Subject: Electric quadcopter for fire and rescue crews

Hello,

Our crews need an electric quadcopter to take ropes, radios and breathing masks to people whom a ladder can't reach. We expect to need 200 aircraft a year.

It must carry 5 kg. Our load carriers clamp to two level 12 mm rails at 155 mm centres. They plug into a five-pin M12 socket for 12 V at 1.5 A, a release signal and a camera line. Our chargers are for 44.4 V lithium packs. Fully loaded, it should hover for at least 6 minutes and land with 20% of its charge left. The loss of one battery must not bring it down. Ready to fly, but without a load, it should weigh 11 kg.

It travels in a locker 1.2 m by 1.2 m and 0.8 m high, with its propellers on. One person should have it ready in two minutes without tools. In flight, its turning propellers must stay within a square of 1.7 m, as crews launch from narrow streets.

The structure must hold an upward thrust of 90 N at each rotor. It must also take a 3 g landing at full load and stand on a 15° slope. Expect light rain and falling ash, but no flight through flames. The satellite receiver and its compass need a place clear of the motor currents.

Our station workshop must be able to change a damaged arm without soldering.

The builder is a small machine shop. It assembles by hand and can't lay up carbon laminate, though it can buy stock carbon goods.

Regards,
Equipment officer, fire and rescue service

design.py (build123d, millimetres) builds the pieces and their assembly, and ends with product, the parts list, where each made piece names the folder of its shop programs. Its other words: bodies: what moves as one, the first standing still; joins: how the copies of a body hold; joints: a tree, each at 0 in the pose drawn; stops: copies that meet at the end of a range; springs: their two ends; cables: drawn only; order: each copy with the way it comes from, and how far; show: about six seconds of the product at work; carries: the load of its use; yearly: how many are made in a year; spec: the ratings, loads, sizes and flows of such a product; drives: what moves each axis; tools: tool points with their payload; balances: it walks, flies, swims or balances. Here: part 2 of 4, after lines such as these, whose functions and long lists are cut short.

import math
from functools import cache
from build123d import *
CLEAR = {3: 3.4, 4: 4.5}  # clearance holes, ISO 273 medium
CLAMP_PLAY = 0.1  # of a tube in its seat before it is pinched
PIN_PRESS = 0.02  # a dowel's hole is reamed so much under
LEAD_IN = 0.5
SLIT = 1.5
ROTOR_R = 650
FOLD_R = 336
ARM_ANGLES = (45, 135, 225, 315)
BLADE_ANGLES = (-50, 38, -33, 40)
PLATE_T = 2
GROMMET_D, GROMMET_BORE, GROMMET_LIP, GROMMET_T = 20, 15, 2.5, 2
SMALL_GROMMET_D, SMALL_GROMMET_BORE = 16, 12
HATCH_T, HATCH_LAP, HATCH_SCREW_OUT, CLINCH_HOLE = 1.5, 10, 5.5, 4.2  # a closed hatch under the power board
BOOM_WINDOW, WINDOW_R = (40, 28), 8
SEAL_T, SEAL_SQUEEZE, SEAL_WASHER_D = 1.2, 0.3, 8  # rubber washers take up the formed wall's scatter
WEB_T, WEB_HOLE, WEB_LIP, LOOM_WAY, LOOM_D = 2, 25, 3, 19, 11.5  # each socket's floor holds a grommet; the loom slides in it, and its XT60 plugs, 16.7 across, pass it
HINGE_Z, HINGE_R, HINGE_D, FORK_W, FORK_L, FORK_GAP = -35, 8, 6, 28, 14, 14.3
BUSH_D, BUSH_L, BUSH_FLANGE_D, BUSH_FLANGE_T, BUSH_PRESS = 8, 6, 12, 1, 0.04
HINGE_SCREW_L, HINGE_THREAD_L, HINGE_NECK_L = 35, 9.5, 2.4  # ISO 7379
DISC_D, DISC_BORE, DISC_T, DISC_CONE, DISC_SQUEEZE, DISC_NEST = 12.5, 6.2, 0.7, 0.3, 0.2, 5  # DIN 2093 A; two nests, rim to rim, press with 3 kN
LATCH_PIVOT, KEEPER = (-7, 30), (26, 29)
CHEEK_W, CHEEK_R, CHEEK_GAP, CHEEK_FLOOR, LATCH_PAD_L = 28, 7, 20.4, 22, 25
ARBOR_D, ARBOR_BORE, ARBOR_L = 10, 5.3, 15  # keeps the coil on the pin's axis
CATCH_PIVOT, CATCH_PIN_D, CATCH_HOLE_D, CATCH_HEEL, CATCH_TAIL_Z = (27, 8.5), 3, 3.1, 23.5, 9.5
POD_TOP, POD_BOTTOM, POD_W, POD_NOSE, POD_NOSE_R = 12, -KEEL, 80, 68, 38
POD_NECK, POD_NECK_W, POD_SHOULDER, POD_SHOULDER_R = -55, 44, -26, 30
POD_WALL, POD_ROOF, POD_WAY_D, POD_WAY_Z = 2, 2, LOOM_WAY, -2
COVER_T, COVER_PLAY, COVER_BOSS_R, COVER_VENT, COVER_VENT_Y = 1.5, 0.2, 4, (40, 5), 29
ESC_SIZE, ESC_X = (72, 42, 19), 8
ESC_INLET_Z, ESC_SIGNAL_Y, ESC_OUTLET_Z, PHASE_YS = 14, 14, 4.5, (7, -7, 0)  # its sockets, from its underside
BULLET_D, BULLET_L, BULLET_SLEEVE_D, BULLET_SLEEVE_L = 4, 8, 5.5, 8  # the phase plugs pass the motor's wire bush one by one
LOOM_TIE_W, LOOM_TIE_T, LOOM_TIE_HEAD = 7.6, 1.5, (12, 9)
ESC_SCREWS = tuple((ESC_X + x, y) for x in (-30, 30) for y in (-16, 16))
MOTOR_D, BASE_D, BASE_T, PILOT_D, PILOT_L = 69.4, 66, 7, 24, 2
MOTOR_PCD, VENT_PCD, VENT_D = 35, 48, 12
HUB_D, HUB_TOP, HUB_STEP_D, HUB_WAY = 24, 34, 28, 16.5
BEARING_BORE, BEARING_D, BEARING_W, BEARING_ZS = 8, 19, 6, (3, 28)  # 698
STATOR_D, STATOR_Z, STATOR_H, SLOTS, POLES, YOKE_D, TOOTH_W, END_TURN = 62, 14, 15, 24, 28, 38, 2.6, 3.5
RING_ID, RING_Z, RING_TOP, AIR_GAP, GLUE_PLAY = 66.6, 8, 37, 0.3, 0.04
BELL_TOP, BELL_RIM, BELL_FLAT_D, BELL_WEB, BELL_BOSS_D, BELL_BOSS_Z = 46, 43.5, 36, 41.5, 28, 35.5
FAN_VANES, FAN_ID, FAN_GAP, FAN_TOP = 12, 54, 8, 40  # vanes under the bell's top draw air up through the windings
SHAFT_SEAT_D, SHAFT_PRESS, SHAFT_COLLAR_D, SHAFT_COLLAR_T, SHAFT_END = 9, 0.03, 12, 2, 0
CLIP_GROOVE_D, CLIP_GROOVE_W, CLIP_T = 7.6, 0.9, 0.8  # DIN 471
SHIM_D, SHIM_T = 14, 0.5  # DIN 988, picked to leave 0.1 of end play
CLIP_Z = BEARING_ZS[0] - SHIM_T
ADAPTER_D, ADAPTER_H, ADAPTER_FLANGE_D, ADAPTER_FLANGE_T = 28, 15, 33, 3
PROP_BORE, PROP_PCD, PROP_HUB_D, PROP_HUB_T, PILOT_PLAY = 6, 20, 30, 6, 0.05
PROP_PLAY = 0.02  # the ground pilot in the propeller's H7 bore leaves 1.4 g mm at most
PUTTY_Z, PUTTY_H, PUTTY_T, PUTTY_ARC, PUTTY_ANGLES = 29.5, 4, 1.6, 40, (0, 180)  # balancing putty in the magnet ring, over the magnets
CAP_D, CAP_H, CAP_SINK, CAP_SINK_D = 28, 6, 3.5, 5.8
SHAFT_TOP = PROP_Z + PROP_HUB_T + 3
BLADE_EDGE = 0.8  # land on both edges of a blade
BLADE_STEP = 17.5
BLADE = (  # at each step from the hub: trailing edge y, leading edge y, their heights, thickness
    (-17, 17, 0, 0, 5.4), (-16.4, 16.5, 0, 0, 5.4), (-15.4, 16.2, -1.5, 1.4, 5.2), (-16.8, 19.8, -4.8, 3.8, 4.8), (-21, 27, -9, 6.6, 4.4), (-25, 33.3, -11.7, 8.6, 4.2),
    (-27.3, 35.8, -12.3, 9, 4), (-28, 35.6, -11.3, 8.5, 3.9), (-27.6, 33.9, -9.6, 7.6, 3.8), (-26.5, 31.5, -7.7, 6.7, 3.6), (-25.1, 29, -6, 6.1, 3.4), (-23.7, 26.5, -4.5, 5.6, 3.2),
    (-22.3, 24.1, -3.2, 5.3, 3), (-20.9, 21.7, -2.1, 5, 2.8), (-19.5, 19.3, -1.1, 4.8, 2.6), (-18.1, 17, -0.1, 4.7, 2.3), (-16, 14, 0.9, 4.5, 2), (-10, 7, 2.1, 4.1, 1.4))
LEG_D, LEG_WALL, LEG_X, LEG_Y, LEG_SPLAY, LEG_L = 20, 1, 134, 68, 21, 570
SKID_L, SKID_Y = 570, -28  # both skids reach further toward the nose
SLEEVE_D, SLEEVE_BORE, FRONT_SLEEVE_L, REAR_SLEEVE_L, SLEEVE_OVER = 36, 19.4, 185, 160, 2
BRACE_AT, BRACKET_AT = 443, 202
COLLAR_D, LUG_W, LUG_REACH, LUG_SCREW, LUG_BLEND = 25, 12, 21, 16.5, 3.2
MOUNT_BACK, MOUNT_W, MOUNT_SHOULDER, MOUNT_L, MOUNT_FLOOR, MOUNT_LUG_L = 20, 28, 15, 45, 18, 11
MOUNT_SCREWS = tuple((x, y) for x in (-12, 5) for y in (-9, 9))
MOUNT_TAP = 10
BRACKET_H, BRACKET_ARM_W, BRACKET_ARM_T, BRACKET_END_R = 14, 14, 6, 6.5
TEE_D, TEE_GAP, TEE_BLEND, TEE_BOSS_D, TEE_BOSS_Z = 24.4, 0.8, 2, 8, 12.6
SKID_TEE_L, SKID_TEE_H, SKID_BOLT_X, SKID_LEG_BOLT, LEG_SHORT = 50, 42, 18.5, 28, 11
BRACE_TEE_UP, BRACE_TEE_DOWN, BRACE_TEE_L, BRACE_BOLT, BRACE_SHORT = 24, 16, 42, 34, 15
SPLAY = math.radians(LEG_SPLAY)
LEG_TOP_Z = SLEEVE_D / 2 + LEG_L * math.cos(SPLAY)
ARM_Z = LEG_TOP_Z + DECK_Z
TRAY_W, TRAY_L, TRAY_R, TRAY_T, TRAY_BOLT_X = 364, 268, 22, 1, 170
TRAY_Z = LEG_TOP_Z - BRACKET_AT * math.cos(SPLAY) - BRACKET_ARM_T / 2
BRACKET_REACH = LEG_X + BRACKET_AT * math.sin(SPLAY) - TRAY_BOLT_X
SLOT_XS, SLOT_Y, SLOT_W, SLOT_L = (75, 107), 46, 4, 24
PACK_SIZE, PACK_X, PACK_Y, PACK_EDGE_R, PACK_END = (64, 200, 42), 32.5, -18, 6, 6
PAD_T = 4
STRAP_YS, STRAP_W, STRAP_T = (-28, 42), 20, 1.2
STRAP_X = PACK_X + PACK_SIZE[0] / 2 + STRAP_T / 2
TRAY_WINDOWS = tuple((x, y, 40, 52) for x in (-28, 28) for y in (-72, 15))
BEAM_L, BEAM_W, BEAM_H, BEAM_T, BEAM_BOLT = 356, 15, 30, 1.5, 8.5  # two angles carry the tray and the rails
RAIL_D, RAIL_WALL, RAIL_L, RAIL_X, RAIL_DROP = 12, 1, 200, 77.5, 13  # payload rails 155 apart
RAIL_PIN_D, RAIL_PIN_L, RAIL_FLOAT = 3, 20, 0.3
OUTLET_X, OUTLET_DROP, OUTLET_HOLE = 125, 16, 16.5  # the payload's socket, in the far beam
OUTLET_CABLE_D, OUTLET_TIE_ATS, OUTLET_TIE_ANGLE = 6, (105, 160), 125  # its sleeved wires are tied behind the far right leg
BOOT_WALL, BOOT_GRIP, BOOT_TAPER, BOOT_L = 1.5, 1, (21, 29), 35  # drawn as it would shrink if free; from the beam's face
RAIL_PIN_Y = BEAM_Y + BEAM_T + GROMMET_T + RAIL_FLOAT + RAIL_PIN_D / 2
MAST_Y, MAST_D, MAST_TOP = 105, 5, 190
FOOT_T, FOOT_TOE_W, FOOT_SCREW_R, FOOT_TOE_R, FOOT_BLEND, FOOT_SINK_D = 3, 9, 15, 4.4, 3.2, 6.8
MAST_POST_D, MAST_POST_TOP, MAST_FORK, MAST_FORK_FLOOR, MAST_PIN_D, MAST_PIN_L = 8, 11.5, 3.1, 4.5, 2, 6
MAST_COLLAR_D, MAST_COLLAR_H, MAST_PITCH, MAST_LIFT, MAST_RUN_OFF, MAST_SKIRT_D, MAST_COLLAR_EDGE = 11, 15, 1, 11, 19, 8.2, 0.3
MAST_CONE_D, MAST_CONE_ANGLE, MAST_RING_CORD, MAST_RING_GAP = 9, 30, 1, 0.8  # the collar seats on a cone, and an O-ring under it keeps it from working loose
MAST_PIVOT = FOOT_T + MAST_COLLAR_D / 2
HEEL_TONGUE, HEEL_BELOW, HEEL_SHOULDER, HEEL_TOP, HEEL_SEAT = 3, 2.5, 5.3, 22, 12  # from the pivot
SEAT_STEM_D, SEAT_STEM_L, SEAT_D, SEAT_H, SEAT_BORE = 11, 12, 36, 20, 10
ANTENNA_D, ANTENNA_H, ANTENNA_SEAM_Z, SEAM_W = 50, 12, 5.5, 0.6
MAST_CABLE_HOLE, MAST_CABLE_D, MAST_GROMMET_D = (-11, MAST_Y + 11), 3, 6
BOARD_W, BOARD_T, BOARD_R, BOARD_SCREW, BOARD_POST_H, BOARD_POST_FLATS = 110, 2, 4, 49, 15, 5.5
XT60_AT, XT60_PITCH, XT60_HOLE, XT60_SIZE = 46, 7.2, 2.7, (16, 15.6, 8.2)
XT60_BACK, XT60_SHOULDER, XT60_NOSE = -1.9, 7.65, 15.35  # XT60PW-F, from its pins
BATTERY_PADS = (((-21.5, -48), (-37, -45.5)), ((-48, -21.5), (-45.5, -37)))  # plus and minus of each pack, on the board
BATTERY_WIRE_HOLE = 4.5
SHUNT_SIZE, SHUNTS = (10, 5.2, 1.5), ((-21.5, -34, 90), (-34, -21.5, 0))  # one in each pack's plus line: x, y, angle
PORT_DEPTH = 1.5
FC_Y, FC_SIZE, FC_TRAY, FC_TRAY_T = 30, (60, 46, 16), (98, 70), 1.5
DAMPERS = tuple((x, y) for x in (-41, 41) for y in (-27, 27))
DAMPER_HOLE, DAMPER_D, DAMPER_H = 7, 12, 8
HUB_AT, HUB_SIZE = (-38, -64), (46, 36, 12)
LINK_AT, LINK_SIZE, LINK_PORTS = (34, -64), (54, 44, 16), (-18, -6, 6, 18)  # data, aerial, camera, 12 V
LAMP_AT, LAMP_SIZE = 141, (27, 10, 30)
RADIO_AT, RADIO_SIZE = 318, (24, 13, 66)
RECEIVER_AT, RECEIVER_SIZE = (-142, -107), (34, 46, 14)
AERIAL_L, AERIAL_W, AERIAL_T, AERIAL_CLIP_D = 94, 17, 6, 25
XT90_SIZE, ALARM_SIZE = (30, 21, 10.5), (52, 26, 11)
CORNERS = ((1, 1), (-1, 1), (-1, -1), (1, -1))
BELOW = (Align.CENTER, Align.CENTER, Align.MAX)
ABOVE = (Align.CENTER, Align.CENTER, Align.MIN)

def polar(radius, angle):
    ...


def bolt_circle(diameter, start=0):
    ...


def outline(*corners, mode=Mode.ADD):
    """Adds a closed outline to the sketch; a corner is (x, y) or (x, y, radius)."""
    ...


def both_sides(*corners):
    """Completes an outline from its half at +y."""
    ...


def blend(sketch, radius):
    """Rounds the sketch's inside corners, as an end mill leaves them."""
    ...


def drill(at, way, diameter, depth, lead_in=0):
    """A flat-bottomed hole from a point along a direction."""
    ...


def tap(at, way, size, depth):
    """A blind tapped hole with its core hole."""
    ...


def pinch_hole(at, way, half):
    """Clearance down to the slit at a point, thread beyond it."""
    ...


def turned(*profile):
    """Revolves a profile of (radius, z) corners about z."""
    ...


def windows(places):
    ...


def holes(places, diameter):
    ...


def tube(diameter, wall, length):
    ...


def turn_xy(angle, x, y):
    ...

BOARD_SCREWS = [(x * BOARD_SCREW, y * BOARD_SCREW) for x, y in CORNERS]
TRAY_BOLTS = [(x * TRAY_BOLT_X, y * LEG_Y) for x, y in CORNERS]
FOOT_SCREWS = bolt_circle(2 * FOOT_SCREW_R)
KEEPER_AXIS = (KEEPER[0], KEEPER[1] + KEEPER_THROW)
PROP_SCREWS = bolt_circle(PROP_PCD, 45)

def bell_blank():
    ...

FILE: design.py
def make_bell():
    with BuildPart() as bell:
        add(bell_blank())
        with BuildSketch(Plane.XY.offset(FAN_TOP)):  # the air's ways out, between the vanes
            with PolarLocations(MOTOR_D / 2, FAN_VANES):
                Rectangle(MOTOR_D - FAN_ID + FAN_GAP / 2, FAN_GAP)
        extrude(amount=HUB_TOP - FAN_TOP, mode=Mode.SUBTRACT)
        drill((0, 0, BELL_TOP), (0, 0, -1), SHAFT_SEAT_D, BELL_TOP, LEAD_IN)
        for x, y in PROP_SCREWS:
            drill((x, y, BELL_TOP), (0, 0, -1), 3, BELL_TOP)
    return bell.part


def shaft_profile(stock=0.0):
    """Radius and z from the lower end up; stock is left on the ground diameters."""
    journal, seat, pilot = BEARING_BORE / 2 + stock, (SHAFT_SEAT_D + SHAFT_PRESS) / 2 + stock, (PROP_BORE - PROP_PLAY) / 2 + stock
    groove, collar = CLIP_Z - CLIP_GROOVE_W, BELL_TOP + SHAFT_COLLAR_T
    return ((journal - LEAD_IN, SHAFT_END), (journal, SHAFT_END + LEAD_IN), (journal, groove), (CLIP_GROOVE_D / 2, groove), (CLIP_GROOVE_D / 2, CLIP_Z), (journal, CLIP_Z), (journal, HUB_TOP + 0.5),
            (seat, HUB_TOP + 1.5), (seat, BELL_TOP), (SHAFT_COLLAR_D / 2, BELL_TOP), (SHAFT_COLLAR_D / 2, collar), (pilot + LEAD_IN, collar), (pilot, collar + LEAD_IN), (pilot, SHAFT_TOP - LEAD_IN), (pilot - LEAD_IN, SHAFT_TOP))


def make_shaft():
    with BuildPart() as shaft:
        turned((0, SHAFT_END), *shaft_profile(), (0, SHAFT_TOP))
    return shaft.part


ADAPTER_OUTSIDE = ((ADAPTER_FLANGE_D / 2, 0), (ADAPTER_FLANGE_D / 2, ADAPTER_FLANGE_T), (ADAPTER_D / 2, ADAPTER_FLANGE_T + 2), (ADAPTER_D / 2, ADAPTER_H - LEAD_IN), (ADAPTER_D / 2 - LEAD_IN, ADAPTER_H))
ADAPTER_RECESS = (SHAFT_COLLAR_D + 1, SHAFT_COLLAR_T + 0.5)
CAP_OUTSIDE = ((CAP_D / 2, 0), (CAP_D / 2, CAP_H - 0.3), (CAP_D / 2 - 0.3, CAP_H))
PROP_HOLE = 3.2


def make_adapter():
    with BuildPart() as adapter:
        turned((0, 0), *ADAPTER_OUTSIDE, (0, ADAPTER_H))
        drill((0, 0, 0), (0, 0, 1), PROP_BORE, ADAPTER_H)
        drill((0, 0, 0), (0, 0, 1), *ADAPTER_RECESS)
        for x, y in PROP_SCREWS:
            drill((x, y, 0), (0, 0, 1), PROP_HOLE, ADAPTER_H)
    return adapter.part


def make_cap():
    with BuildPart() as cap:
        turned((0, 0), *CAP_OUTSIDE, (0, CAP_H))
        drill((0, 0, 0), (0, 0, 1), PROP_BORE, CAP_H)
        with Locations(*((x, y, CAP_H) for x, y in PROP_SCREWS)):
            CounterBoreHole(PROP_HOLE / 2, CAP_SINK_D / 2, CAP_SINK)
    return cap.part


def blade_stations():
    """Each station from tip to tip as x and a function of the chord's fraction, which gives y, the mean line's z and half the thickness."""
    def station(side, radius, trail, lead, trail_z, lead_z, thick):
        foil = math.sin(math.pi / 2 * min(radius / (5 * BLADE_STEP), 1)) ** 2  # 0 at the hub, 1 where the aerofoil is fully formed

        def at(u):
            u = u if side > 0 else 1 - u
            v = min(max(u, 0), 1)
            full = (4 * v * (1 - v)) ** (0.5 + 0.3 * foil * (1 - v)) * (1 + 0.5 * foil * (v - 0.5))
            camber = foil * 0.12 * (lead - trail) * u * (1 - u)
            return side * (trail + u * (lead - trail)), trail_z + u * (lead_z - trail_z) + camber, (BLADE_EDGE + (thick - BLADE_EDGE) * full) / 2
        return side * radius, at
    return [station(-1 if k < 0 else 1, abs(k) * BLADE_STEP, *BLADE[abs(k)]) for k in range(1 - len(BLADE), len(BLADE))]


CHORD_STEPS = [(1 - math.cos(math.pi * k / 8)) / 2 for k in range(9)]


@cache
def propeller_blank():
    """The anticlockwise propeller about the middle of its hub, without holes."""
    sections = []
    for x, at in blade_stations():
        back, face = ([Vector(x, y, z + way * half) for y, z, half in map(at, CHORD_STEPS)] for way in (1, -1))
        sections.append(Wire([Edge.make_spline(back, parameters=CHORD_STEPS), Edge.make_line(back[-1], face[-1]), Edge.make_spline(face[::-1], parameters=CHORD_STEPS), Edge.make_line(face[0], back[0])]))
    with BuildPart() as blank:
        add(Solid.make_loft(sections))
        turned((0, -PROP_HUB_T / 2), (PROP_HUB_D / 2 - 1, -PROP_HUB_T / 2), (PROP_HUB_D / 2, 0), (PROP_HUB_D / 2 - 1, PROP_HUB_T / 2), (0, PROP_HUB_T / 2))
    return blank.part


def make_propeller_ccw():
    with BuildPart() as propeller:  # bought balanced, in carbon laminate
        add(propeller_blank())
        Hole(PROP_BORE / 2)
        with Locations(*PROP_SCREWS):
            Hole(PROP_HOLE / 2)
    return propeller.part


def make_propeller_cw():
    with BuildPart() as propeller:
        add(make_propeller_ccw())
        mirror(about=Plane.XZ, mode=Mode.REPLACE)
    return propeller.part


# ======== Landing gear; z runs up the leg and +x outward ========
def collar_section(lug_angle=0):
    """A pinch collar round a leg, with its lug."""
    Circle(COLLAR_D / 2)
    Rectangle(LUG_REACH, LUG_W, rotation=lug_angle, align=(Align.MIN, Align.CENTER))


MOUNT_FACE = Plane(origin=(0, 0, 0), x_dir=(math.cos(SPLAY), 0, -math.sin(SPLAY)), z_dir=(math.sin(SPLAY), 0, math.cos(SPLAY)))  # level in the product
MOUNT_PINCH_Z = MOUNT_LUG_L / 2 - MOUNT_L
MOUNT_SAW_D, MOUNT_SAW_AT = 40, (28, -33)
MOUNT_FRONT = COLLAR_D / 2 + 0.5


def make_leg_socket():
    with BuildPart() as socket:
        with BuildSketch(Plane.XY.offset(-MOUNT_SHOULDER)):
            outline(*both_sides((-MOUNT_BACK, MOUNT_W / 2, 3), (MOUNT_FRONT, MOUNT_W / 2, 3)))
        extrude(amount=2 * MOUNT_SHOULDER)
        split(bisect_by=MOUNT_FACE, keep=Keep.BOTTOM)
        with BuildSketch(Plane.XY.offset(-MOUNT_SHOULDER)) as barrel:
            collar_section()
            blend(barrel, LUG_BLEND)
        extrude(amount=MOUNT_SHOULDER - MOUNT_L)
        with BuildSketch(Plane.XZ):  # relief behind the lug
            outline((MOUNT_FRONT, 0), (MOUNT_FRONT, MOUNT_LUG_L - MOUNT_L), (2 * LUG_REACH, MOUNT_LUG_L - MOUNT_L), (2 * LUG_REACH, 0))
        extrude(amount=MOUNT_W, both=True, mode=Mode.SUBTRACT)
        drill((0, 0, -MOUNT_L), (0, 0, 1), LEG_D + CLAMP_PLAY, MOUNT_L - MOUNT_FLOOR, LEAD_IN)
        with BuildSketch(Plane.XZ):  # the slit runs out as its saw does
            with Locations((MOUNT_SAW_AT[0], MOUNT_SAW_AT[1] - MOUNT_SAW_D / 2)):
                SlotCenterToCenter(MOUNT_SAW_D, MOUNT_SAW_D, rotation=90)
        extrude(amount=SLIT / 2, both=True, mode=Mode.SUBTRACT)
        pinch_hole((LUG_SCREW, 0, MOUNT_PINCH_Z), (0, 1, 0), LUG_W)
        for x, y in MOUNT_SCREWS:
            tap(MOUNT_FACE.from_local_coords((x, y)), -MOUNT_FACE.z_dir, 4, MOUNT_TAP)
    return socket.part


BRACKET_BOLT = MOUNT_FACE.from_local_coords((-BRACKET_REACH, 0, BRACKET_ARM_T / 2))


def make_tray_bracket():
    length = BRACKET_REACH + BRACKET_END_R + 1
    with BuildPart() as bracket:
        with BuildSketch() as plan:
            collar_section(90)
            outline(*both_sides((0, BRACKET_ARM_W / 2), (-length * math.cos(SPLAY), BRACKET_ARM_W / 2, BRACKET_END_R)))
            blend(plan, LUG_BLEND)
        extrude(amount=length, both=True)
        with BuildSketch(Plane.XZ) as side:
            Rectangle(COLLAR_D + 4 * LUG_BLEND, BRACKET_H)
            Rectangle(2 * length, BRACKET_ARM_T, rotation=-LEG_SPLAY, align=(Align.MAX, Align.CENTER))
            blend(side, LUG_BLEND)
        extrude(amount=2 * LUG_REACH, both=True, mode=Mode.INTERSECT)
        Hole((LEG_D + CLAMP_PLAY) / 2)
        Box(SLIT, 2 * LUG_REACH, 2 * BRACKET_H, align=(Align.CENTER, Align.MIN, Align.CENTER), mode=Mode.SUBTRACT)
        pinch_hole((0, LUG_SCREW, 0), (-1, 0, 0), LUG_W)
        drill(BRACKET_BOLT, -MOUNT_FACE.z_dir, CLEAR[4], BRACKET_ARM_T)
    return bracket.part


def tee_half(run, branch, bolts):
    """Half of a split tee between two pairs of points, with a boss for each cross bolt."""
    def barrel(start, end, diameter, mode):
        along = Vector(end) - Vector(start)
        with Locations(Plane(origin=start, z_dir=along, x_dir=(0, 0, -1))):
            Cylinder(diameter / 2, along.length, align=ABOVE, mode=mode)
    barrel(*run, TEE_D, Mode.ADD)
    barrel(*branch, TEE_D - 0.4, Mode.ADD)
    fillet(edges().filter_by(GeomType.BSPLINE), TEE_BLEND)
    with Locations(*((x, y, TEE_BOSS_Z) for x, y in bolts)):
        Cone(TEE_BOSS_D / 2 + 0.2, TEE_BOSS_D / 2, 2.2, align=BELOW)
    barrel(*run, LEG_D, Mode.SUBTRACT)
    barrel(*branch, LEG_D, Mode.SUBTRACT)
    split(bisect_by=Plane.XY.offset(TEE_GAP / 2))
    with Locations(*bolts):
        Hole(CLEAR[3] / 2)


SKID_TEE_BOLTS = [(-SKID_BOLT_X, 0), (SKID_BOLT_X, 0), (0, SKID_LEG_BOLT)]
BRACE_TEE_BOLTS = [(0, 0), polar(-BRACE_BOLT, -LEG_SPLAY)]
SKID_TEE_RUN, SKID_TEE_BRANCH = ((-SKID_TEE_L / 2, 0), (SKID_TEE_L / 2, 0)), ((0, 0), (0, SKID_TEE_H))
BRACE_TEE_RUN, BRACE_TEE_BRANCH = ((0, -BRACE_TEE_DOWN), (0, BRACE_TEE_UP)), ((0, 0), polar(-BRACE_TEE_L, -LEG_SPLAY))


def make_skid_tee():
    """The skid runs along x, the leg along y."""
    with BuildPart() as tee:
        tee_half(SKID_TEE_RUN, SKID_TEE_BRANCH, SKID_TEE_BOLTS)
    return tee.part


def make_brace_tee_a():
    """The leg runs along y, the brace inward and level."""
    with BuildPart() as tee:
        tee_half(BRACE_TEE_RUN, BRACE_TEE_BRANCH, BRACE_TEE_BOLTS)
    return tee.part


def make_brace_tee_b():
    with BuildPart() as tee:
        add(make_brace_tee_a())
        mirror(about=Plane.XY, mode=Mode.REPLACE)
    return tee.part


LEG_TUBE_L = LEG_L - LEG_SHORT - MOUNT_FLOOR
BRACE_X = LEG_X + BRACE_AT * math.sin(SPLAY)
BRACE_L = 2 * round(BRACE_X - BRACE_SHORT)
LEG_HOLES = ((LEG_L - LEG_SHORT - BRACE_AT, 90), (SKID_LEG_BOLT - LEG_SHORT, 0))  # along the tube, and angle round it
BRACE_HOLES = tuple((BRACE_L / 2 + side * (BRACE_X - BRACE_BOLT), 90) for side in (-1, 1))
SKID_HOLES = tuple((SKID_L / 2 - SKID_Y + x * LEG_Y + y * SKID_BOLT_X, 0) for x, y in CORNERS)


def gear_tube(length, cross_holes):
    with BuildPart() as gear:  # stock carbon tube, bought cut and drilled
        tube(LEG_D, LEG_WALL, length)
        for along, angle in cross_holes:
            drill((*polar(-LEG_D, angle), along), polar(1, angle), CLEAR[3], 2 * LEG_D)
    return gear.part


def make_leg():
    return gear_tube(LEG_TUBE_L, LEG_HOLES)


def make_brace():
    return gear_tube(BRACE_L, BRACE_HOLES)


def make_skid():
    return gear_tube(SKID_L, SKID_HOLES)


def foam_sleeve(length):
    with BuildPart() as sleeve:
        tube(SLEEVE_D, (SLEEVE_D - SLEEVE_BORE) / 2, length)
    return sleeve.part


def make_front_sleeve():
    return foam_sleeve(FRONT_SLEEVE_L)


def make_rear_sleeve():
    return foam_sleeve(REAR_SLEEVE_L)


RAIL_PINS = (RAIL_L / 2 - RAIL_PIN_Y, RAIL_L / 2 + RAIL_PIN_Y)
BEAM_BOLTS = [(BEAM_BOLT, 0, BEAM_L / 2 + side * TRAY_BOLT_X) for side in (-1, 1)]
BEAM_SEATS = [(0, RAIL_DROP, BEAM_L / 2 + side * RAIL_X) for side in (-1, 1)]
BEAM_OUTLET = (0, OUTLET_DROP, BEAM_L / 2 - OUTLET_X)


def make_rail():
    with BuildPart() as rail:  # stock carbon tube, bought cut and drilled
        tube(RAIL_D, RAIL_WALL, RAIL_L)
        for along in RAIL_PINS:
            drill((-RAIL_D, 0, along), (1, 0, 0), RAIL_PIN_D, 2 * RAIL_D)
    return rail.part


def make_beam():
    """An angle along z: its short leg lies under the tray, and the rails hang in the long one."""
    with BuildPart() as beam:
        with BuildSketch():
            outline((0, 0), (BEAM_W, 0), (BEAM_W, BEAM_T), (BEAM_T, BEAM_T), (BEAM_T, BEAM_H), (0, BEAM_H))
        extrude(amount=BEAM_L)
        for place in BEAM_BOLTS:
            drill(place, (0, 1, 0), CLEAR[4], BEAM_T)
        for place in BEAM_SEATS:
            drill(place, (1, 0, 0), SMALL_GROMMET_D, BEAM_T)
        drill(BEAM_OUTLET, (1, 0, 0), OUTLET_HOLE, BEAM_T)
    return beam.part


def make_tray():
    with BuildPart() as tray:  # milled from stock carbon sheet
        with BuildSketch():
            RectangleRounded(TRAY_W, TRAY_L, TRAY_R)
            with Locations(*((sx * x, sy * SLOT_Y) for sx, sy in CORNERS for x in SLOT_XS), *((sx * (STRAP_X + 1), y) for sx in (-1, 1) for y in STRAP_YS)):
                SlotOverall(SLOT_L + 1, SLOT_W, rotation=90, mode=Mode.SUBTRACT)
            holes(TRAY_BOLTS, CLEAR[4])
            windows(TRAY_WINDOWS)
        extrude(amount=TRAY_T)
    return tray.part


def make_pad():
    with BuildPart() as pad:
        with BuildSketch():
            with Locations((0, PACK_Y + 3)):
                RectangleRounded(2 * STRAP_X - STRAP_T - 0.6, PACK_SIZE[1] + 4, 4)
        extrude(amount=PAD_T)
    return pad.part


# ======== Mast ========
MAST_COLLAR_Z = FOOT_T + MAST_RING_GAP
cone_height = lambda diameter: (MAST_CONE_D - diameter) / 2 / math.tan(math.radians(MAST_CONE_ANGLE))
MAST_POST = ((MAST_POST_D / 2, MAST_POST_TOP), (MAST_POST_D / 2, MAST_COLLAR_Z + cone_height(MAST_POST_D)), (MAST_CONE_D / 2, MAST_COLLAR_Z), (MAST_CONE_D / 2, FOOT_T))


def make_mast_foot():
    with BuildPart() as foot:
        with BuildSketch() as toes:
            for angle in (0, 90):
                RectangleRounded(2 * FOOT_SCREW_R + FOOT_TOE_W + 1, FOOT_TOE_W, FOOT_TOE_R, rotation=angle)
            blend(toes, FOOT_BLEND)
        extrude(amount=FOOT_T)
        turned((0, MAST_POST_TOP), *MAST_POST, (0, FOOT_T))
        with Locations((0, 0, MAST_FORK_FLOOR)):
            Box(MAST_FORK, 2 * MAST_POST_D, MAST_POST_TOP, align=ABOVE, mode=Mode.SUBTRACT)
        drill((-MAST_POST_D, 0, MAST_PIVOT), (1, 0, 0), MAST_PIN_D - PIN_PRESS, 2 * MAST_POST_D)
        with Locations(*((x, y, FOOT_T) for x, y in FOOT_SCREWS)):
            CounterSinkHole(CLEAR[3] / 2, FOOT_SINK_D / 2, counter_sink_angle=90)
    return foot.part


HEEL_TONGUE_D = 5.5

HEEL_OUTSIDE = ((HEEL_TONGUE_D / 2, -HEEL_BELOW), (HEEL_TONGUE_D / 2, HEEL_SHOULDER), (MAST_POST_D / 2 - 0.6, HEEL_SHOULDER), (MAST_POST_D / 2, HEEL_SHOULDER + 0.6), (MAST_POST_D / 2, HEEL_TOP - 0.6), (MAST_POST_D / 2 - 0.6, HEEL_TOP))


def make_mast_heel():
    """About its pivot; threaded M8 x 1 for the collar."""
    with BuildPart() as heel:
        turned((0, -HEEL_BELOW), *HEEL_OUTSIDE, (0, HEEL_TOP))
        with Locations(*((x * (HEEL_TONGUE + MAST_POST_D) / 2, 0, HEEL_SHOULDER) for x in (-1, 1))):
            Box(MAST_POST_D, MAST_POST_D, HEEL_TOP, align=BELOW, mode=Mode.SUBTRACT)
        drill((-MAST_POST_D, 0, 0), (1, 0, 0), MAST_PIN_D + 0.1, 2 * MAST_POST_D)
        drill((0, 0, HEEL_TOP), (0, 0, -1), MAST_D + 0.1, HEEL_SEAT)
    return heel.part


MAST_SKIRT_L = MAST_POST_TOP - MAST_COLLAR_Z + 1


def make_mast_collar():
    with BuildPart() as collar:
        Cylinder(MAST_COLLAR_D / 2, MAST_COLLAR_H, align=ABOVE)
        chamfer(collar.edges().filter_by(GeomType.CIRCLE), MAST_COLLAR_EDGE)
        Hole(MAST_POST_D / 2)
        drill((0, 0, 0), (0, 0, 1), MAST_SKIRT_D, MAST_SKIRT_L)
        Cone(MAST_CONE_D / 2, MAST_SKIRT_D / 2, cone_height(MAST_SKIRT_D), align=ABOVE, mode=Mode.SUBTRACT)
    return collar.part


MAST_ROD_Z = MAST_PIVOT + HEEL_TOP - HEEL_SEAT
SEAT_Z = MAST_TOP - SEAT_BORE
SEAT_OUTSIDE = ((SEAT_STEM_D / 2 - LEAD_IN, 0), (SEAT_STEM_D / 2, LEAD_IN), (SEAT_STEM_D / 2, SEAT_STEM_L), (SEAT_D / 2, SEAT_H - 1.5), (SEAT_D / 2, SEAT_H))


def make_mast_rod():
    with BuildPart() as rod:  # stock carbon rod, bought cut
        Cylinder(MAST_D / 2, MAST_TOP - MAST_ROD_Z, align=ABOVE)
    return rod.part


def make_antenna_seat():
    with BuildPart() as seat:
        turned((0, 0), *SEAT_OUTSIDE, (0, SEAT_H))
        drill((0, 0, 0), (0, 0, 1), MAST_D + 0.1, SEAT_BORE)
    return seat.part


# ======== Avionics ========
def make_controller_tray():
    with BuildPart() as tray:
        with BuildSketch():
            RectangleRounded(*FC_TRAY, WINDOW_R)
            holes(DAMPERS, DAMPER_HOLE)
            windows([(0, 0, FC_SIZE[0] - 20, FC_SIZE[1] - 20)])
        extrude(amount=FC_TRAY_T)
    return tray.part


XT60_PINS = [turn_xy(90 * k, XT60_AT, y) for k in range(4) for y in (-XT60_PITCH / 2, XT60_PITCH / 2)]


def make_power_board():
    with BuildPart() as board:
        with BuildSketch():
            RectangleRounded(BOARD_W, BOARD_W, BOARD_R)
            holes(BOARD_SCREWS, 3.2)
            holes(XT60_PINS, XT60_HOLE)
            holes([pad for pack in BATTERY_PADS for pad in pack], BATTERY_WIRE_HOLE)
        extrude(amount=BOARD_T)
    return board.part


# ======== Bought parts ========
SCREW_SIZES = {3: (5.5, 3, 2.5), 4: (7, 4, 3)}  # ISO 4762: head diameter, height, key
BUTTON_SIZES = {3: (5.7, 1.65, 2)}  # ISO 7380
NUT_SIZES = {3: (5.5, 2.4, 4), 4: (7, 3.2, 5), 5: (8, 4.7, 6.2)}  # ISO 10511: across flats, hexagon, whole height


def key_socket(top, key, depth):
    with BuildSketch(Plane.XY.offset(top)) as socket:
        RegularPolygon(key / 2, 6, major_radius=False)
    extrude(socket.sketch, -depth, mode=Mode.SUBTRACT)


def shank(size, length):
    return (0, -length), (0.38 * size, -length), (size / 2, 0.12 * size - length)


@cache
def make_cap_screw(size, length):
    head, height, key = SCREW_SIZES[size]
    with BuildPart() as screw:
        turned(*shank(size, length), (size / 2, 0), (head / 2, 0), (head / 2, 0.9 * height), (0.45 * head, height), (0, height))
        key_socket(height, key, 0.55 * height)
    return screw.part


@cache
def make_button_screw(size, length):
    head, height, key = BUTTON_SIZES[size]
    with BuildPart() as screw:
        turned(*shank(size, length), (size / 2, 0), (head / 2, 0), (head / 2, 0.45 * height, 0.3 * height), (0.22 * head, height), (0, height))
        key_socket(height, key, 0.6 * height)
    return screw.part


def make_countersunk_screw(size, length):
    with BuildPart() as screw:
        turned(*shank(size, length), (size / 2, -0.62 * size), (1.12 * size, 0), (0, 0))
        key_socket(0, 2, 1.3)
    return screw.part


@cache
def make_lock_nut(size):
    flats, hexagon, height = NUT_SIZES[size]
    with BuildPart() as nut:
        with BuildSketch():
            RegularPolygon(flats / 2, 6, major_radius=False)
        extrude(amount=hexagon)
        turned((0, hexagon), (0.47 * flats, hexagon), (0.4 * flats, height), (0, height))
        Hole(size / 2)
    return nut.part


def make_dowel(diameter, length):
    with BuildPart() as pin:
        Cylinder(diameter / 2, length, align=ABOVE)
        chamfer(pin.edges().filter_by(GeomType.CIRCLE), diameter / 10)
    return pin.part


def make_hinge_screw():
    with BuildPart() as screw:
        turned(*shank(5, HINGE_THREAD_L), (2.5, -HINGE_NECK_L), (1.93, -HINGE_NECK_L), (1.93, 0), (HINGE_D / 2 - 0.01, 0), (HINGE_D / 2 - 0.01, HINGE_SCREW_L), (5, HINGE_SCREW_L),
               (5, HINGE_SCREW_L + 4.1), (4.6, HINGE_SCREW_L + 4.5), (0, HINGE_SCREW_L + 4.5))
        key_socket(HINGE_SCREW_L + 4.5, 3, 2.4)
    return screw.part


def make_bush():
    bore, outside, end = HINGE_D / 2 + 0.02, (BUSH_D + BUSH_PRESS) / 2, BUSH_FLANGE_T - BUSH_L
    with BuildPart() as bush:
        turned((bore, end), (outside - 0.3, end), (outside, end + LEAD_IN), (outside, 0), (BUSH_FLANGE_D / 2, 0), (BUSH_FLANGE_D / 2, BUSH_FLANGE_T), (bore, BUSH_FLANGE_T))
    return bush.part


def make_disc_spring():
    """At its free height."""
    with BuildPart() as disc:
        turned((DISC_D / 2, 0), (DISC_D / 2, DISC_T), (DISC_BORE / 2, DISC_T + DISC_CONE), (DISC_BORE / 2, DISC_CONE))
    return disc.part


def make_spring_pin(diameter, length):
    with BuildPart() as pin:
        Cylinder(diameter / 2, length)
        chamfer(pin.edges().filter_by(GeomType.CIRCLE), 0.3)
        Hole(0.3 * diameter)
        Box(0.36, diameter, length, align=(Align.CENTER, Align.MIN, Align.CENTER), mode=Mode.SUBTRACT)
    return pin.part


def make_washer(diameter, bore, thick):
    with BuildPart() as washer:
        tube(diameter, (diameter - bore) / 2, thick)
    return washer.part


def make_arbor():
    with BuildPart() as arbor:
        Cylinder(ARBOR_D / 2, ARBOR_L, align=ABOVE)
        chamfer(arbor.edges().filter_by(GeomType.CIRCLE), 0.2)
        Hole(ARBOR_BORE / 2)
    return arbor.part


def make_mast_ring():
    """O-ring at its free size."""
    with BuildPart() as ring:
        Torus((MAST_CONE_D + MAST_RING_CORD) / 2, MAST_RING_CORD / 2)
    return ring.part


def make_clinch_nut():
    with BuildPart() as nut:
        turned((1.5, -0.9), (CLINCH_HOLE / 2, -0.9), (CLINCH_HOLE / 2, 0), (3.15, 0), (3.15, 1.5), (1.5, 1.5))
    return nut.part


def make_shim():
    with BuildPart() as shim:
        tube(SHIM_D, (SHIM_D - BEARING_BORE - 0.1) / 2, SHIM_T)
    return shim.part


def make_bearing_inner():
    with BuildPart() as ring:
        tube(11.5, (11.5 - BEARING_BORE) / 2, BEARING_W)
    return ring.part


def make_bearing_outer():
    rim, bore = BEARING_D / 2 - 1.3, 5.8
    with BuildPart() as ring:
        turned((bore, 0.3), (rim, 0.3), (rim, 0), (BEARING_D / 2, 0), (BEARING_D / 2, BEARING_W), (rim, BEARING_W), (rim, BEARING_W - 0.3), (bore, BEARING_W - 0.3))
    return ring.part


def make_circlip():
    with BuildPart() as clip:
        with BuildSketch():
            with Locations((0, 0.3)):
                Circle(CLIP_GROOVE_D / 2 + 1.2)
            with Locations((-2.1, -4.6), (2.1, -4.6)):
                RectangleRounded(2.4, 4, 0.5)
            Circle(CLIP_GROOVE_D / 2, mode=Mode.SUBTRACT)
            Rectangle(1.8, BEARING_BORE, align=(Align.CENTER, Align.MAX), mode=Mode.SUBTRACT)
            holes([(-2.1, -5.5), (2.1, -5.5)], 1.2)
        extrude(amount=CLIP_T)
    return clip.part


COIL_IN, COIL_OUT, COIL_SIDE = YOKE_D / 2 + 1, STATOR_D / 2 - 2.2, 2.5


def make_stator():
    with BuildPart() as stator:
        with BuildSketch():
            Circle(YOKE_D / 2)
            with PolarLocations(0, SLOTS):
                outline(*both_sides((HUB_D / 2 + 2, TOOTH_W / 2), (STATOR_D / 2 - 1.8, TOOTH_W / 2), (STATOR_D / 2 - 1.1, 3.1), (STATOR_D, 3.1)))
            Circle(STATOR_D / 2, mode=Mode.INTERSECT)
            Circle(HUB_D / 2, mode=Mode.SUBTRACT)
        extrude(amount=STATOR_H)
    return stator.part


def make_windings():
    with BuildPart() as coil:
        with BuildSketch(Plane.YZ.offset(COIL_IN)):
            with Locations((0, STATOR_H / 2)):
                RectangleRounded(2 * COIL_SIDE, STATOR_H + 2 * END_TURN, 2)
                Rectangle(TOOTH_W, STATOR_H, mode=Mode.SUBTRACT)
        extrude(amount=COIL_OUT - COIL_IN)
    with BuildPart() as windings:
        with PolarLocations(0, SLOTS):
            add(coil.part)
        turned((COIL_IN - 1.5, 0.5 - END_TURN), (COIL_IN + 1, 0.5 - END_TURN), (COIL_IN + 1, -0.8), (COIL_IN - 1.5, -0.8))  # the links between the coils
    return windings.part


def make_magnet_ring():
    with BuildPart() as ring:
        tube(MOTOR_D, (MOTOR_D - RING_ID) / 2, RING_TOP - RING_Z)
        with BuildSketch(Plane.XY.offset(STATOR_Z - RING_Z)):
            with PolarLocations(STATOR_D / 2 + AIR_GAP, POLES):
                Rectangle((RING_ID - STATOR_D) / 2, 5.6, align=(Align.MIN, Align.CENTER))
        extrude(amount=STATOR_H)
    return ring.part


def make_balance_putty():
    """One of two like dabs. They are drawn opposite, where they cancel; the balancing machine says how far to turn them toward the light side, for up to 18 g mm."""
    with BuildPart() as putty:
        with BuildSketch(Plane.XZ):
            with Locations(((RING_ID - GLUE_PLAY) / 2, 0)):
                Rectangle(PUTTY_T, PUTTY_H, align=(Align.MAX, Align.MIN))
        revolve(axis=Axis.Z, revolution_arc=PUTTY_ARC)
    return putty.part


def case(size, radius=3):
    """A case standing on z = 0, with rounded corners and a bevelled top."""
    with BuildPart() as box:
        with BuildSketch():
            RectangleRounded(size[0], size[1], radius)
        extrude(amount=size[2])
        chamfer(box.edges().group_by(Axis.Z)[-1], radius / 3)
    add(box.part)


def ports(size, side, places):
    """Signal sockets in the side of a case that faces +y or -y."""
    with Locations(*((x, side * size[1] / 2, size[2] / 2) for x in places)):
        Box(7, 2 * PORT_DEPTH, 4, mode=Mode.SUBTRACT)


ESC_TAP = 6


def make_speed_controller():
    """Its XT60 inlet and its signal socket face the arm, its three phase sockets the pod's nose."""
    end = ESC_SIZE[0] / 2
    with BuildPart() as controller:
        case(ESC_SIZE)
        with Locations((0, 0, ESC_SIZE[2])), GridLocations(0, 5, 1, 7):
            Box(ESC_SIZE[0] - 14, 2.5, 6, mode=Mode.SUBTRACT)
        for x, y in ESC_SCREWS:
            drill((x - ESC_X, y, 0), (0, 0, 1), 3, ESC_TAP)
        plug_body(XT60_SIZE, -end, XT60_NOSE - XT60_SHOULDER - end, 1.02, Mode.SUBTRACT, ESC_INLET_Z)
        with Locations((-end, ESC_SIGNAL_Y, ESC_INLET_Z)):
            Box(2 * PORT_DEPTH, 7, 4, mode=Mode.SUBTRACT)
        for y in PHASE_YS:
            drill((end, y, ESC_OUTLET_Z), (-1, 0, 0), BULLET_D, BULLET_L + 1)
    return controller.part


def make_flight_controller():
    with BuildPart() as controller:
        case(FC_SIZE)
        for side in (1, -1):
            ports(FC_SIZE, side, (-22.5, -13.5, -4.5, 4.5, 13.5, 22.5))
    return controller.part


def make_bus_hub():
    with BuildPart() as hub:
        case(HUB_SIZE)
        for side in (1, -1):
            ports(HUB_SIZE, side, (-12, 0, 12))
    return hub.part


def make_video_link():
    with BuildPart() as link:
        case(LINK_SIZE)
        ports(LINK_SIZE, 1, LINK_PORTS)
        with BuildSketch(Plane.XY.offset(LINK_SIZE[2])):  # its fan
            Circle(15)
            Circle(6, mode=Mode.SUBTRACT)
            with PolarLocations(10, 7):
                Rectangle(13, 1.6, rotation=25, mode=Mode.SUBTRACT)
        extrude(amount=-5, mode=Mode.SUBTRACT)
    return link.part


def make_receiver():
    with BuildPart() as receiver:
        case(RECEIVER_SIZE)
        ports(RECEIVER_SIZE, 1, (0,))
    return receiver.part


def leg_case(size, radius):
    """A case whose hollow back lies on the -y side of a leg."""
    with BuildPart() as box:
        with Locations(Pos(0, 2 - LEG_D / 2, 0) * Rot(90, 0, 0)):
            add(plain_case((size[0], size[2], size[1] + 2), radius))
        Hole(LEG_D / 2)
    return box.part


def plain_case(size, radius):
    with BuildPart() as box:
        case(size, radius)
    return box.part


def make_status_lamp():
    return leg_case(LAMP_SIZE, 6)


def make_telemetry_radio():
    return leg_case(RADIO_SIZE, 3)


def make_aerial(tilt):
    """A blade aerial on a clip round a tube along z; the blade is set tilt degrees off square."""
    with BuildPart() as aerial:
        Cylinder(AERIAL_CLIP_D / 2, AERIAL_W + 3)
        with BuildSketch(Plane.XZ):
            RectangleRounded(AERIAL_L, AERIAL_W, 2, rotation=-tilt, align=(Align.MAX, Align.CENTER))
        extrude(amount=AERIAL_T / 2, both=True)
        Hole(LEG_D / 2)
        Box(AERIAL_CLIP_D, 0.75 * LEG_D, 2 * AERIAL_W, align=(Align.MIN, Align.CENTER, Align.CENTER), mode=Mode.SUBTRACT)
    return aerial.part


def make_antenna():
    seam = [(ANTENNA_D / 2 - depth, ANTENNA_SEAM_Z + side * SEAM_W / 2) for depth, side in ((0, -1), (SEAM_W, -1), (SEAM_W, 1), (0, 1))]  # between its cup and its dome
    with BuildPart() as antenna:
        turned((0, 0), (SEAT_D / 2, 0), (ANTENNA_D / 2, 3, 2), *seam, (ANTENNA_D / 2, ANTENNA_H - 3, 3), (ANTENNA_D / 4, ANTENNA_H, 20), (0, ANTENNA_H))
    return antenna.part


def make_cable_tie():
    """Round the mast and its cable, which lies at +x."""
    with BuildPart() as tie:
        with BuildSketch():
            with Locations((MAST_CABLE_D / 2 + 0.1, 0)):
                SlotOverall(MAST_D + MAST_CABLE_D + 1.8, MAST_D + 1.6)
            with Locations((0, -MAST_D / 2 - 1.8)):
                Rectangle(3.5, 3)
            with Locations((MAST_CABLE_D / 2 + 0.1, 0)):
                SlotOverall(MAST_D + MAST_CABLE_D + 0.2, MAST_D, mode=Mode.SUBTRACT)
        extrude(amount=2.5)
    return tie.part


LEAD_D, LEAD_PITCH = 5, 5.2


def make_lead_tie():
    """Round a pair of battery leads. It can't pass their grommet, and so takes a pull off their solder."""
    with BuildPart() as tie:
        with BuildSketch():
            SlotOverall(LEAD_PITCH + LEAD_D + 2.6, LEAD_D + 2.6)
            with Locations((0, -LEAD_D / 2)):
                RectangleRounded(8, 6.5, 1, align=(Align.CENTER, Align.MAX))
            SlotOverall(LEAD_PITCH + LEAD_D, LEAD_D, mode=Mode.SUBTRACT)
        extrude(amount=4.8)
    return tie.part


def make_loom_tie():
    """Round the loom's sleeve, inside the pod. It can't pass the pod's way, so a fold draws its slack from the boom and not from the plug."""
    with BuildPart() as tie:
        with BuildSketch():
            Circle(LOOM_D / 2 + LOOM_TIE_T)
            with Locations((0, -LOOM_D / 2)):
                RectangleRounded(*LOOM_TIE_HEAD, 1, align=(Align.CENTER, Align.MAX))
            Circle(LOOM_D / 2, mode=Mode.SUBTRACT)
            with Locations((0, -LOOM_D / 2 - LOOM_TIE_T)):  # the pawl's room in the head
                Rectangle(*(side - 2 * LOOM_TIE_T for side in LOOM_TIE_HEAD), align=(Align.CENTER, Align.MAX), mode=Mode.SUBTRACT)
        extrude(amount=LOOM_TIE_W)
    return tie.part


def make_leg_tie():
    """Round a leg and the payload's cable, which lies at +x."""
    leg, lead = LEG_D / 2, OUTLET_CABLE_D / 2 + 0.1
    slant = math.degrees(math.acos((leg - lead) / (leg + lead)))
    with BuildPart() as tie:
        with BuildSketch():
            with Locations((0, leg + 1.8)):
                Rectangle(3.5, 3)
            for out, mode in ((0.8, Mode.ADD), (0, Mode.SUBTRACT)):
                with BuildSketch(mode=mode):
                    Circle(leg + out)
                    with Locations((leg + lead, 0)):
                        Circle(lead + out)
                    outline(*both_sides(polar(leg + out, slant), tuple(Vector(leg + lead, 0) + Vector(*polar(lead + out, slant)))[:2]))
        extrude(amount=2.5)
    return tie.part


def make_grommet(hole, bore, panel, lip=GROMMET_LIP, thick=GROMMET_T):
    """The panel lies from z = 0 down."""
    rim = hole / 2 + lip
    with BuildPart() as grommet:
        turned((bore / 2, -panel - thick), (rim, -panel - thick, thick / 3), (rim, -panel), (hole / 2, -panel), (hole / 2, 0), (rim, 0), (rim, thick, thick / 3), (bore / 2, thick))
    return grommet.part


def make_seal_washer():
    """At its free thickness; its screw squeezes it to lie between z = 0 and SEAL_T."""
    with BuildPart() as washer:
        with BuildSketch(Plane.XY.offset(SEAL_T / 2)):
            Circle(SEAL_WASHER_D / 2)
            Circle(1.5, mode=Mode.SUBTRACT)
        extrude(amount=(SEAL_T + SEAL_SQUEEZE) / 2, both=True)
    return washer.part


def make_wire_bush():
    """Lines the phase wires' way through the pod's roof and the motor's base."""
    bore, outside, length = VENT_D / 2 - 1.3, VENT_D / 2 + 0.15, POD_ROOF + BASE_T
    with BuildPart() as bush:
        turned((bore, -1), (outside + 1.5, -1), (outside + 1.5, 0), (outside, 0), (outside, length), (outside - LEAD_IN, length + 1), (bore, length + 1))
    return bush.part


def make_damper():
    """A hollow rubber ball with a groove for a plate at each end."""
    neck, lip, top = DAMPER_HOLE / 2, DAMPER_HOLE / 2 + 1.2, DAMPER_H + FC_TRAY_T
    with BuildPart() as damper:
        turned((2, -PLATE_T - 1.5), (lip - 0.6, -PLATE_T - 1.5), (lip, -PLATE_T), (neck, -PLATE_T), (neck, 0), (DAMPER_D / 2, 0, 1.5), (DAMPER_D / 2, DAMPER_H, 1.5), (neck, DAMPER_H), (neck, top),
               (lip, top), (lip - 0.6, top + 1.5), (2, top + 1.5), (2, DAMPER_H - 1), (DAMPER_D / 2 - 1.5, DAMPER_H / 2), (2, 1))
    return damper.part


def make_board_post():
    with BuildPart() as post:
        Cylinder(0.59 * BOARD_POST_FLATS, BOARD_POST_H, align=ABOVE)
        chamfer(post.edges().filter_by(GeomType.CIRCLE), 0.08 * BOARD_POST_FLATS)
        with BuildSketch():
            RegularPolygon(BOARD_POST_FLATS / 2, 6, major_radius=False, rotation=30)
        extrude(amount=BOARD_POST_H, mode=Mode.INTERSECT)
        Hole(1.5)
    return post.part


SWITCH_BARREL, SWITCH_THREAD_L, SWITCH_HEAD, SWITCH_HEAD_H, SWITCH_BUTTON, SWITCH_TRAVEL, SWITCH_DEPTH, SWITCH_TAB_L, SWITCH_TAB_X = 12, 12, 14, 1.5, 9, 1.5, 18, 5, 2.5


def make_safety_switch():
    """The head's underside lies on z = 0."""
    with BuildPart() as switch:
        Cylinder(SWITCH_HEAD / 2, SWITCH_HEAD_H, align=ABOVE)
        chamfer(switch.edges().sort_by(Axis.Z)[-1], 0.8)
        Cylinder(SWITCH_BARREL / 2, SWITCH_THREAD_L, align=BELOW)
        Cylinder(SWITCH_BARREL / 2 - 1, SWITCH_DEPTH, align=BELOW)
        with Locations((-SWITCH_TAB_X, 0, -SWITCH_DEPTH), (SWITCH_TAB_X, 0, -SWITCH_DEPTH)):
            Box(0.5, 2.2, SWITCH_TAB_L, align=BELOW)
        drill((-SWITCH_BARREL, 0, 2 - SWITCH_DEPTH - SWITCH_TAB_L), (1, 0, 0), 1.2, 2 * SWITCH_BARREL)
        drill((0, 0, SWITCH_HEAD_H), (0, 0, -1), SWITCH_BUTTON + 0.2, 2.6 + SWITCH_TRAVEL)
    return switch.part


def make_safety_button():
    with BuildPart() as button:
        with Locations((0, 0, SWITCH_HEAD_H - 2.5)):
            Cylinder(SWITCH_BUTTON / 2, 2.8, align=ABOVE)
        fillet(button.edges().sort_by(Axis.Z)[-1], 0.25)
    return button.part


def make_switch_nut():
    with BuildPart() as nut:
        with BuildSketch(Plane.XY.offset(-PLATE_T)):
            RegularPolygon(SWITCH_HEAD / 2, 6, major_radius=False)
            Circle(SWITCH_BARREL / 2 + 0.04, mode=Mode.SUBTRACT)
        extrude(amount=-3)
    return nut.part


def plug_body(size, start, end, inset=0.0, mode=Mode.ADD, height=0.0):
    """The keyed section of an XT plug, along x: plus lies at its flat side (-y), minus at its bevelled side."""
    y, z = size[1] / 2 - inset, size[2] / 2 - inset
    with BuildSketch(Plane.YZ.offset(start).shift_origin((start, 0, height))) as section:
        outline((-y, -z, 0.6), (y - z / 2, -z), (y, -z / 2), (y, z / 2), (y - z / 2, z), (-y, z, 0.6))
    extrude(section.sketch, end - start, dir=(1, 0, 0), mode=mode)


def make_shunt():
    with BuildPart() as shunt:
        Box(*SHUNT_SIZE, align=ABOVE)
    return shunt.part


def make_arm_socket():
    """On the board's underside, about its pins."""
    with BuildPart() as socket:
        plug_body(XT60_SIZE, XT60_BACK, XT60_SHOULDER)
        plug_body(XT60_SIZE, XT60_SHOULDER, XT60_NOSE, 1)
    return socket.part


def make_arm_plug():
    with BuildPart() as plug:
        plug_body(XT60_SIZE, 0, XT60_SIZE[0])
        plug_body(XT60_SIZE, 0, XT60_NOSE - XT60_SHOULDER, 1.02, Mode.SUBTRACT)
    return plug.part


POD_PLUG_BACK = XT60_NOSE - XT60_SHOULDER - XT60_SIZE[0]


def make_pod_plug():
    """The loom's outer end; its shoulder lies on x = 0."""
    with BuildPart() as plug:
        plug_body(XT60_SIZE, POD_PLUG_BACK, 0)
        plug_body(XT60_SIZE, 0, XT60_NOSE - XT60_SHOULDER, 1)
    return plug.part


def make_phase_plug():
    """A sprung bullet under z = 0, and the sleeve over its solder cup."""
    with BuildPart() as plug:
        turned((0, -BULLET_L), (BULLET_D / 2 - LEAD_IN, -BULLET_L), (BULLET_D / 2, LEAD_IN - BULLET_L), (BULLET_D / 2, 0), (BULLET_SLEEVE_D / 2, 0), (BULLET_SLEEVE_D / 2, BULLET_SLEEVE_L, 1), (0, BULLET_SLEEVE_L))
    return plug.part


XT90_PITCH, XT90_NOSE = 11, 11


def make_pack_plug():
    """From its cable end along x."""
    with BuildPart() as plug:
        plug_body(XT90_SIZE, 0, XT90_SIZE[0])
        plug_body(XT90_SIZE, XT90_SIZE[0], XT90_SIZE[0] + XT90_NOSE, 1.1)
        for y in (-XT90_PITCH / 2 + 1, XT90_PITCH / 2 - 1):
            drill((XT90_SIZE[0] + XT90_NOSE, y, 0), (-1, 0, 0), 4.5, XT90_NOSE)
    return plug.part


def make_supply_plug():
    with BuildPart() as plug:
        plug_body(XT90_SIZE, 0, XT90_SIZE[0] + XT90_NOSE)
        plug_body(XT90_SIZE, XT90_SIZE[0], XT90_SIZE[0] + XT90_NOSE, 1, Mode.SUBTRACT)
        for y in (-XT90_PITCH / 2 + 1, XT90_PITCH / 2 - 1):
            with Locations(Plane.YZ.offset(XT90_SIZE[0]) * Pos(y, 0)):
                Cylinder(2.2, XT90_NOSE - 1, align=ABOVE)
    return plug.part


def make_supply_sleeve():
    with BuildPart() as sleeve:
        plug_body(XT90_SIZE, -8, XT90_SIZE[0] + XT90_NOSE - 3, -0.6)
        plug_body(XT90_SIZE, 0, XT90_SIZE[0] + XT90_NOSE, 0, Mode.SUBTRACT)
    return sleeve.part


# M12 A-coded panel socket, IEC 61076-2-101; the panel's front is z = 0
M12_SPOTS = [(0, 0), *bolt_circle(5.5, 45)]
M12_MATE, M12_CORE, M12_DEEP, M12_THREAD, M12_FACE, M12_TAIL, M12_CUP, M12_FLANGE, M12_NUT, M12_NUT_T, M12_NUT_Z = 12, 8.4, 9, 16, 4, 15, 4, 20, 19, 3, -2


def make_outlet_shell():
    with BuildPart() as shell:
        Cylinder(M12_THREAD / 2, M12_TAIL, align=BELOW)
        Cylinder(M12_FLANGE / 2, M12_FACE, align=ABOVE)
        chamfer(shell.edges().sort_by(Axis.Z)[-1], 0.4)
        Hole(M12_MATE / 2)
    return shell.part


def make_outlet_insert():
    with BuildPart() as insert:
        with Locations((0, 0, -M12_TAIL)):
            Cylinder(M12_MATE / 2, M12_TAIL + M12_FACE - M12_DEEP, align=ABOVE)
            Cylinder(M12_CORE / 2, M12_TAIL + M12_FACE - 0.5, align=ABOVE)
        with Locations((0, M12_CORE / 2, M12_FACE)):  # keyway
            Box(0.9, 0.7, 2 * M12_DEEP, mode=Mode.SUBTRACT)
        with Locations(*M12_SPOTS):
            Hole(0.73)
    return insert.part


def make_outlet_contacts():
    with BuildPart() as contacts:
        with BuildSketch(Plane.XY.offset(-M12_TAIL - M12_CUP)):
            with Locations(*M12_SPOTS):
                Circle(0.7)
        extrude(amount=M12_CUP + M12_TAIL + M12_FACE - 0.8)
        for x, y in M12_SPOTS:
            drill((x, y, M12_FACE), (0, 0, -1), 1.04, M12_DEEP)
    return contacts.part


def make_outlet_nut():
    with BuildPart() as nut:
        with BuildSketch(Plane.XY.offset(M12_NUT_Z)):
            RegularPolygon(M12_NUT / 2, 6, major_radius=False)
            Circle(M12_THREAD / 2 + 0.04, mode=Mode.SUBTRACT)
        extrude(amount=-M12_NUT_T)
    return nut.part


def make_outlet_boot():
    """Shrunk over the socket's tail and its cable's sleeve: its lining seals the solder cups, and takes a pull off them."""
    wide, narrow = (M12_THREAD - BOOT_GRIP) / 2, OUTLET_CABLE_D / 2
    inside = ((wide, -BEAM_T - M12_NUT_T - LEAD_IN), (wide, -BOOT_TAPER[0]), (narrow, -BOOT_TAPER[1]), (narrow, -BOOT_L))
    with BuildPart() as boot:
        turned(*inside, *((r + BOOT_WALL, z - BOOT_WALL / 3 * (0 < k < 3)) for k, (r, z) in enumerate(reversed(inside))))
    return boot.part


def make_cell_alarm():
    """From its balance plug along x: board, display and two buzzers."""
    length, width, height = ALARM_SIZE
    with BuildPart() as alarm:
        for start, end, size in ((0, 10, (width - 6, 6)), (10, length, (width, 3)), (20, 36, (width - 2, height))):
            with Locations((start, 0, 0)):
                Box(end - start, *size, align=(Align.MIN, Align.CENTER, Align.MIN))
        with Locations((length - 7, -6.3), (length - 7, 6.3)):
            Cylinder(6, height, align=ABOVE)
    return alarm.part


def make_pack():
    with BuildPart() as pack:
        Box(*PACK_SIZE, align=ABOVE)
        fillet(pack.edges().filter_by(Axis.Y), PACK_EDGE_R)
        chamfer(pack.edges().group_by(Axis.Y)[0] + pack.edges().group_by(Axis.Y)[-1], 2)
        add(make_pack_end(), mode=Mode.SUBTRACT)
    return pack.part


def make_pack_end():
    """The foam block in the open end of the pack's sleeve, which the leads leave."""
    with BuildPart() as end:
        with BuildSketch(Plane.XZ.offset(PACK_SIZE[1] / 2)):
            with Locations((0, PACK_SIZE[2] / 2)):
                RectangleRounded(PACK_SIZE[0] - 7, PACK_SIZE[2] - 7, 12)
        extrude(amount=-PACK_END)
    return end.part


def make_strap():
    """Round both packs and through the tray, whose top is z = 0."""
    x, low, high = STRAP_X - STRAP_T / 2, -TRAY_T, PAD_T + PACK_SIZE[2]
    with BuildPart() as strap:
        with BuildSketch(Plane.XZ):
            for grow, mode in ((STRAP_T, Mode.ADD), (0, Mode.SUBTRACT)):
                outline((-x - grow, low - grow, grow), (x + grow, low - grow, grow), (x + grow, high + grow, PACK_EDGE_R + grow), (-x - grow, high + grow, PACK_EDGE_R + grow), mode=mode)
        extrude(amount=STRAP_W / 2, both=True)
    return strap.part


def make_skid_plug():
    """The tube's end lies on z = 0."""
    rib, sleeve = LEG_D / 2 - LEG_WALL + 0.2, LEG_D / 2 - LEG_WALL - 1.2
    ribs = [corner for z in (-9.5, -7, -4.5) for corner in ((sleeve, z), (rib, z), (rib, z + 0.9), (sleeve, z + 0.9))]
    with BuildPart() as plug:
        turned((0, 0), (sleeve - 1.2, 0), (sleeve - 1.2, -11), (sleeve, -11), *ribs, (sleeve, 0), (LEG_D / 2, 0), (LEG_D / 2, 3, 1.2), (0, 3))
    return plug.part


# ======== Places ========
BODY = Pos(0, 0, ARM_Z)
ARMS = [BODY * Rot(0, 0, angle) for angle in ARM_ANGLES]
FOLDS = [arm * Pos(FOLD_R, 0, 0) for arm in ARMS]
LATCHES = [fold * Pos(LATCH_PIVOT[0], 0, LATCH_PIVOT[1]) for fold in FOLDS]
CATCHES = [latch * Pos(CATCH_PIVOT[0], 0, CATCH_PIVOT[1]) for latch in LATCHES]
PODS = [arm * Pos(ROTOR_R, 0, 0) for arm in ARMS]
KEEPERS = [fold * Pos(KEEPER_AXIS[0], -CHEEK_W / 2, KEEPER_AXIS[1]) * Rot(-90, 0, 0) for fold in FOLDS]
CONTROLLERS = [pod * Pos(ESC_X, 0, POD_BOTTOM + COVER_T) for pod in PODS]
INLETS = [place * Pos(-ESC_SIZE[0] / 2, 0, ESC_INLET_Z) for place in CONTROLLERS]
LOOM_TIE_X, LOOM_TIE_Z = POD_NECK + POD_WALL, POD_BOTTOM + COVER_T + ESC_INLET_Z
MOTORS = [pod * Pos(0, 0, POD_TOP) for pod in PODS]
ROTORS = [motor * Rot(0, 0, blade - arm) for motor, blade, arm in zip(MOTORS, BLADE_ANGLES, ARM_ANGLES)]
LEGS = [Pos(x * LEG_X, y * LEG_Y, LEG_TOP_Z) * Rot(0, 0, 90 - 90 * x) * Rot(0, -LEG_SPLAY, 0) for x, y in CORNERS]
down_leg = lambda leg, distance: leg * Pos(0, 0, -distance)
BRACKETS = [down_leg(leg, BRACKET_AT) for leg in LEGS]
BRACE_TEES = [down_leg(leg, BRACE_AT) * Rot(90, 0, 0) for leg in LEGS]
SKID_TEES = [down_leg(leg, LEG_L) * Rot(0, 0, 90) * Rot(90, 0, 0) for leg in LEGS]
BRACE_Z = LEG_TOP_Z - BRACE_AT * math.cos(SPLAY)
SKID_X = LEG_X + LEG_L * math.sin(SPLAY)
SKID_ENDS = [Pos(x * SKID_X, SKID_Y + y * SKID_L / 2, SLEEVE_D / 2) * Rot(-90 * y, 0, 0) for x, y in CORNERS]
TRAY = Pos(0, 0, TRAY_Z)
PACKS = [TRAY * Pos(x * PACK_X, PACK_Y, PAD_T) for x in (-1, 1)]
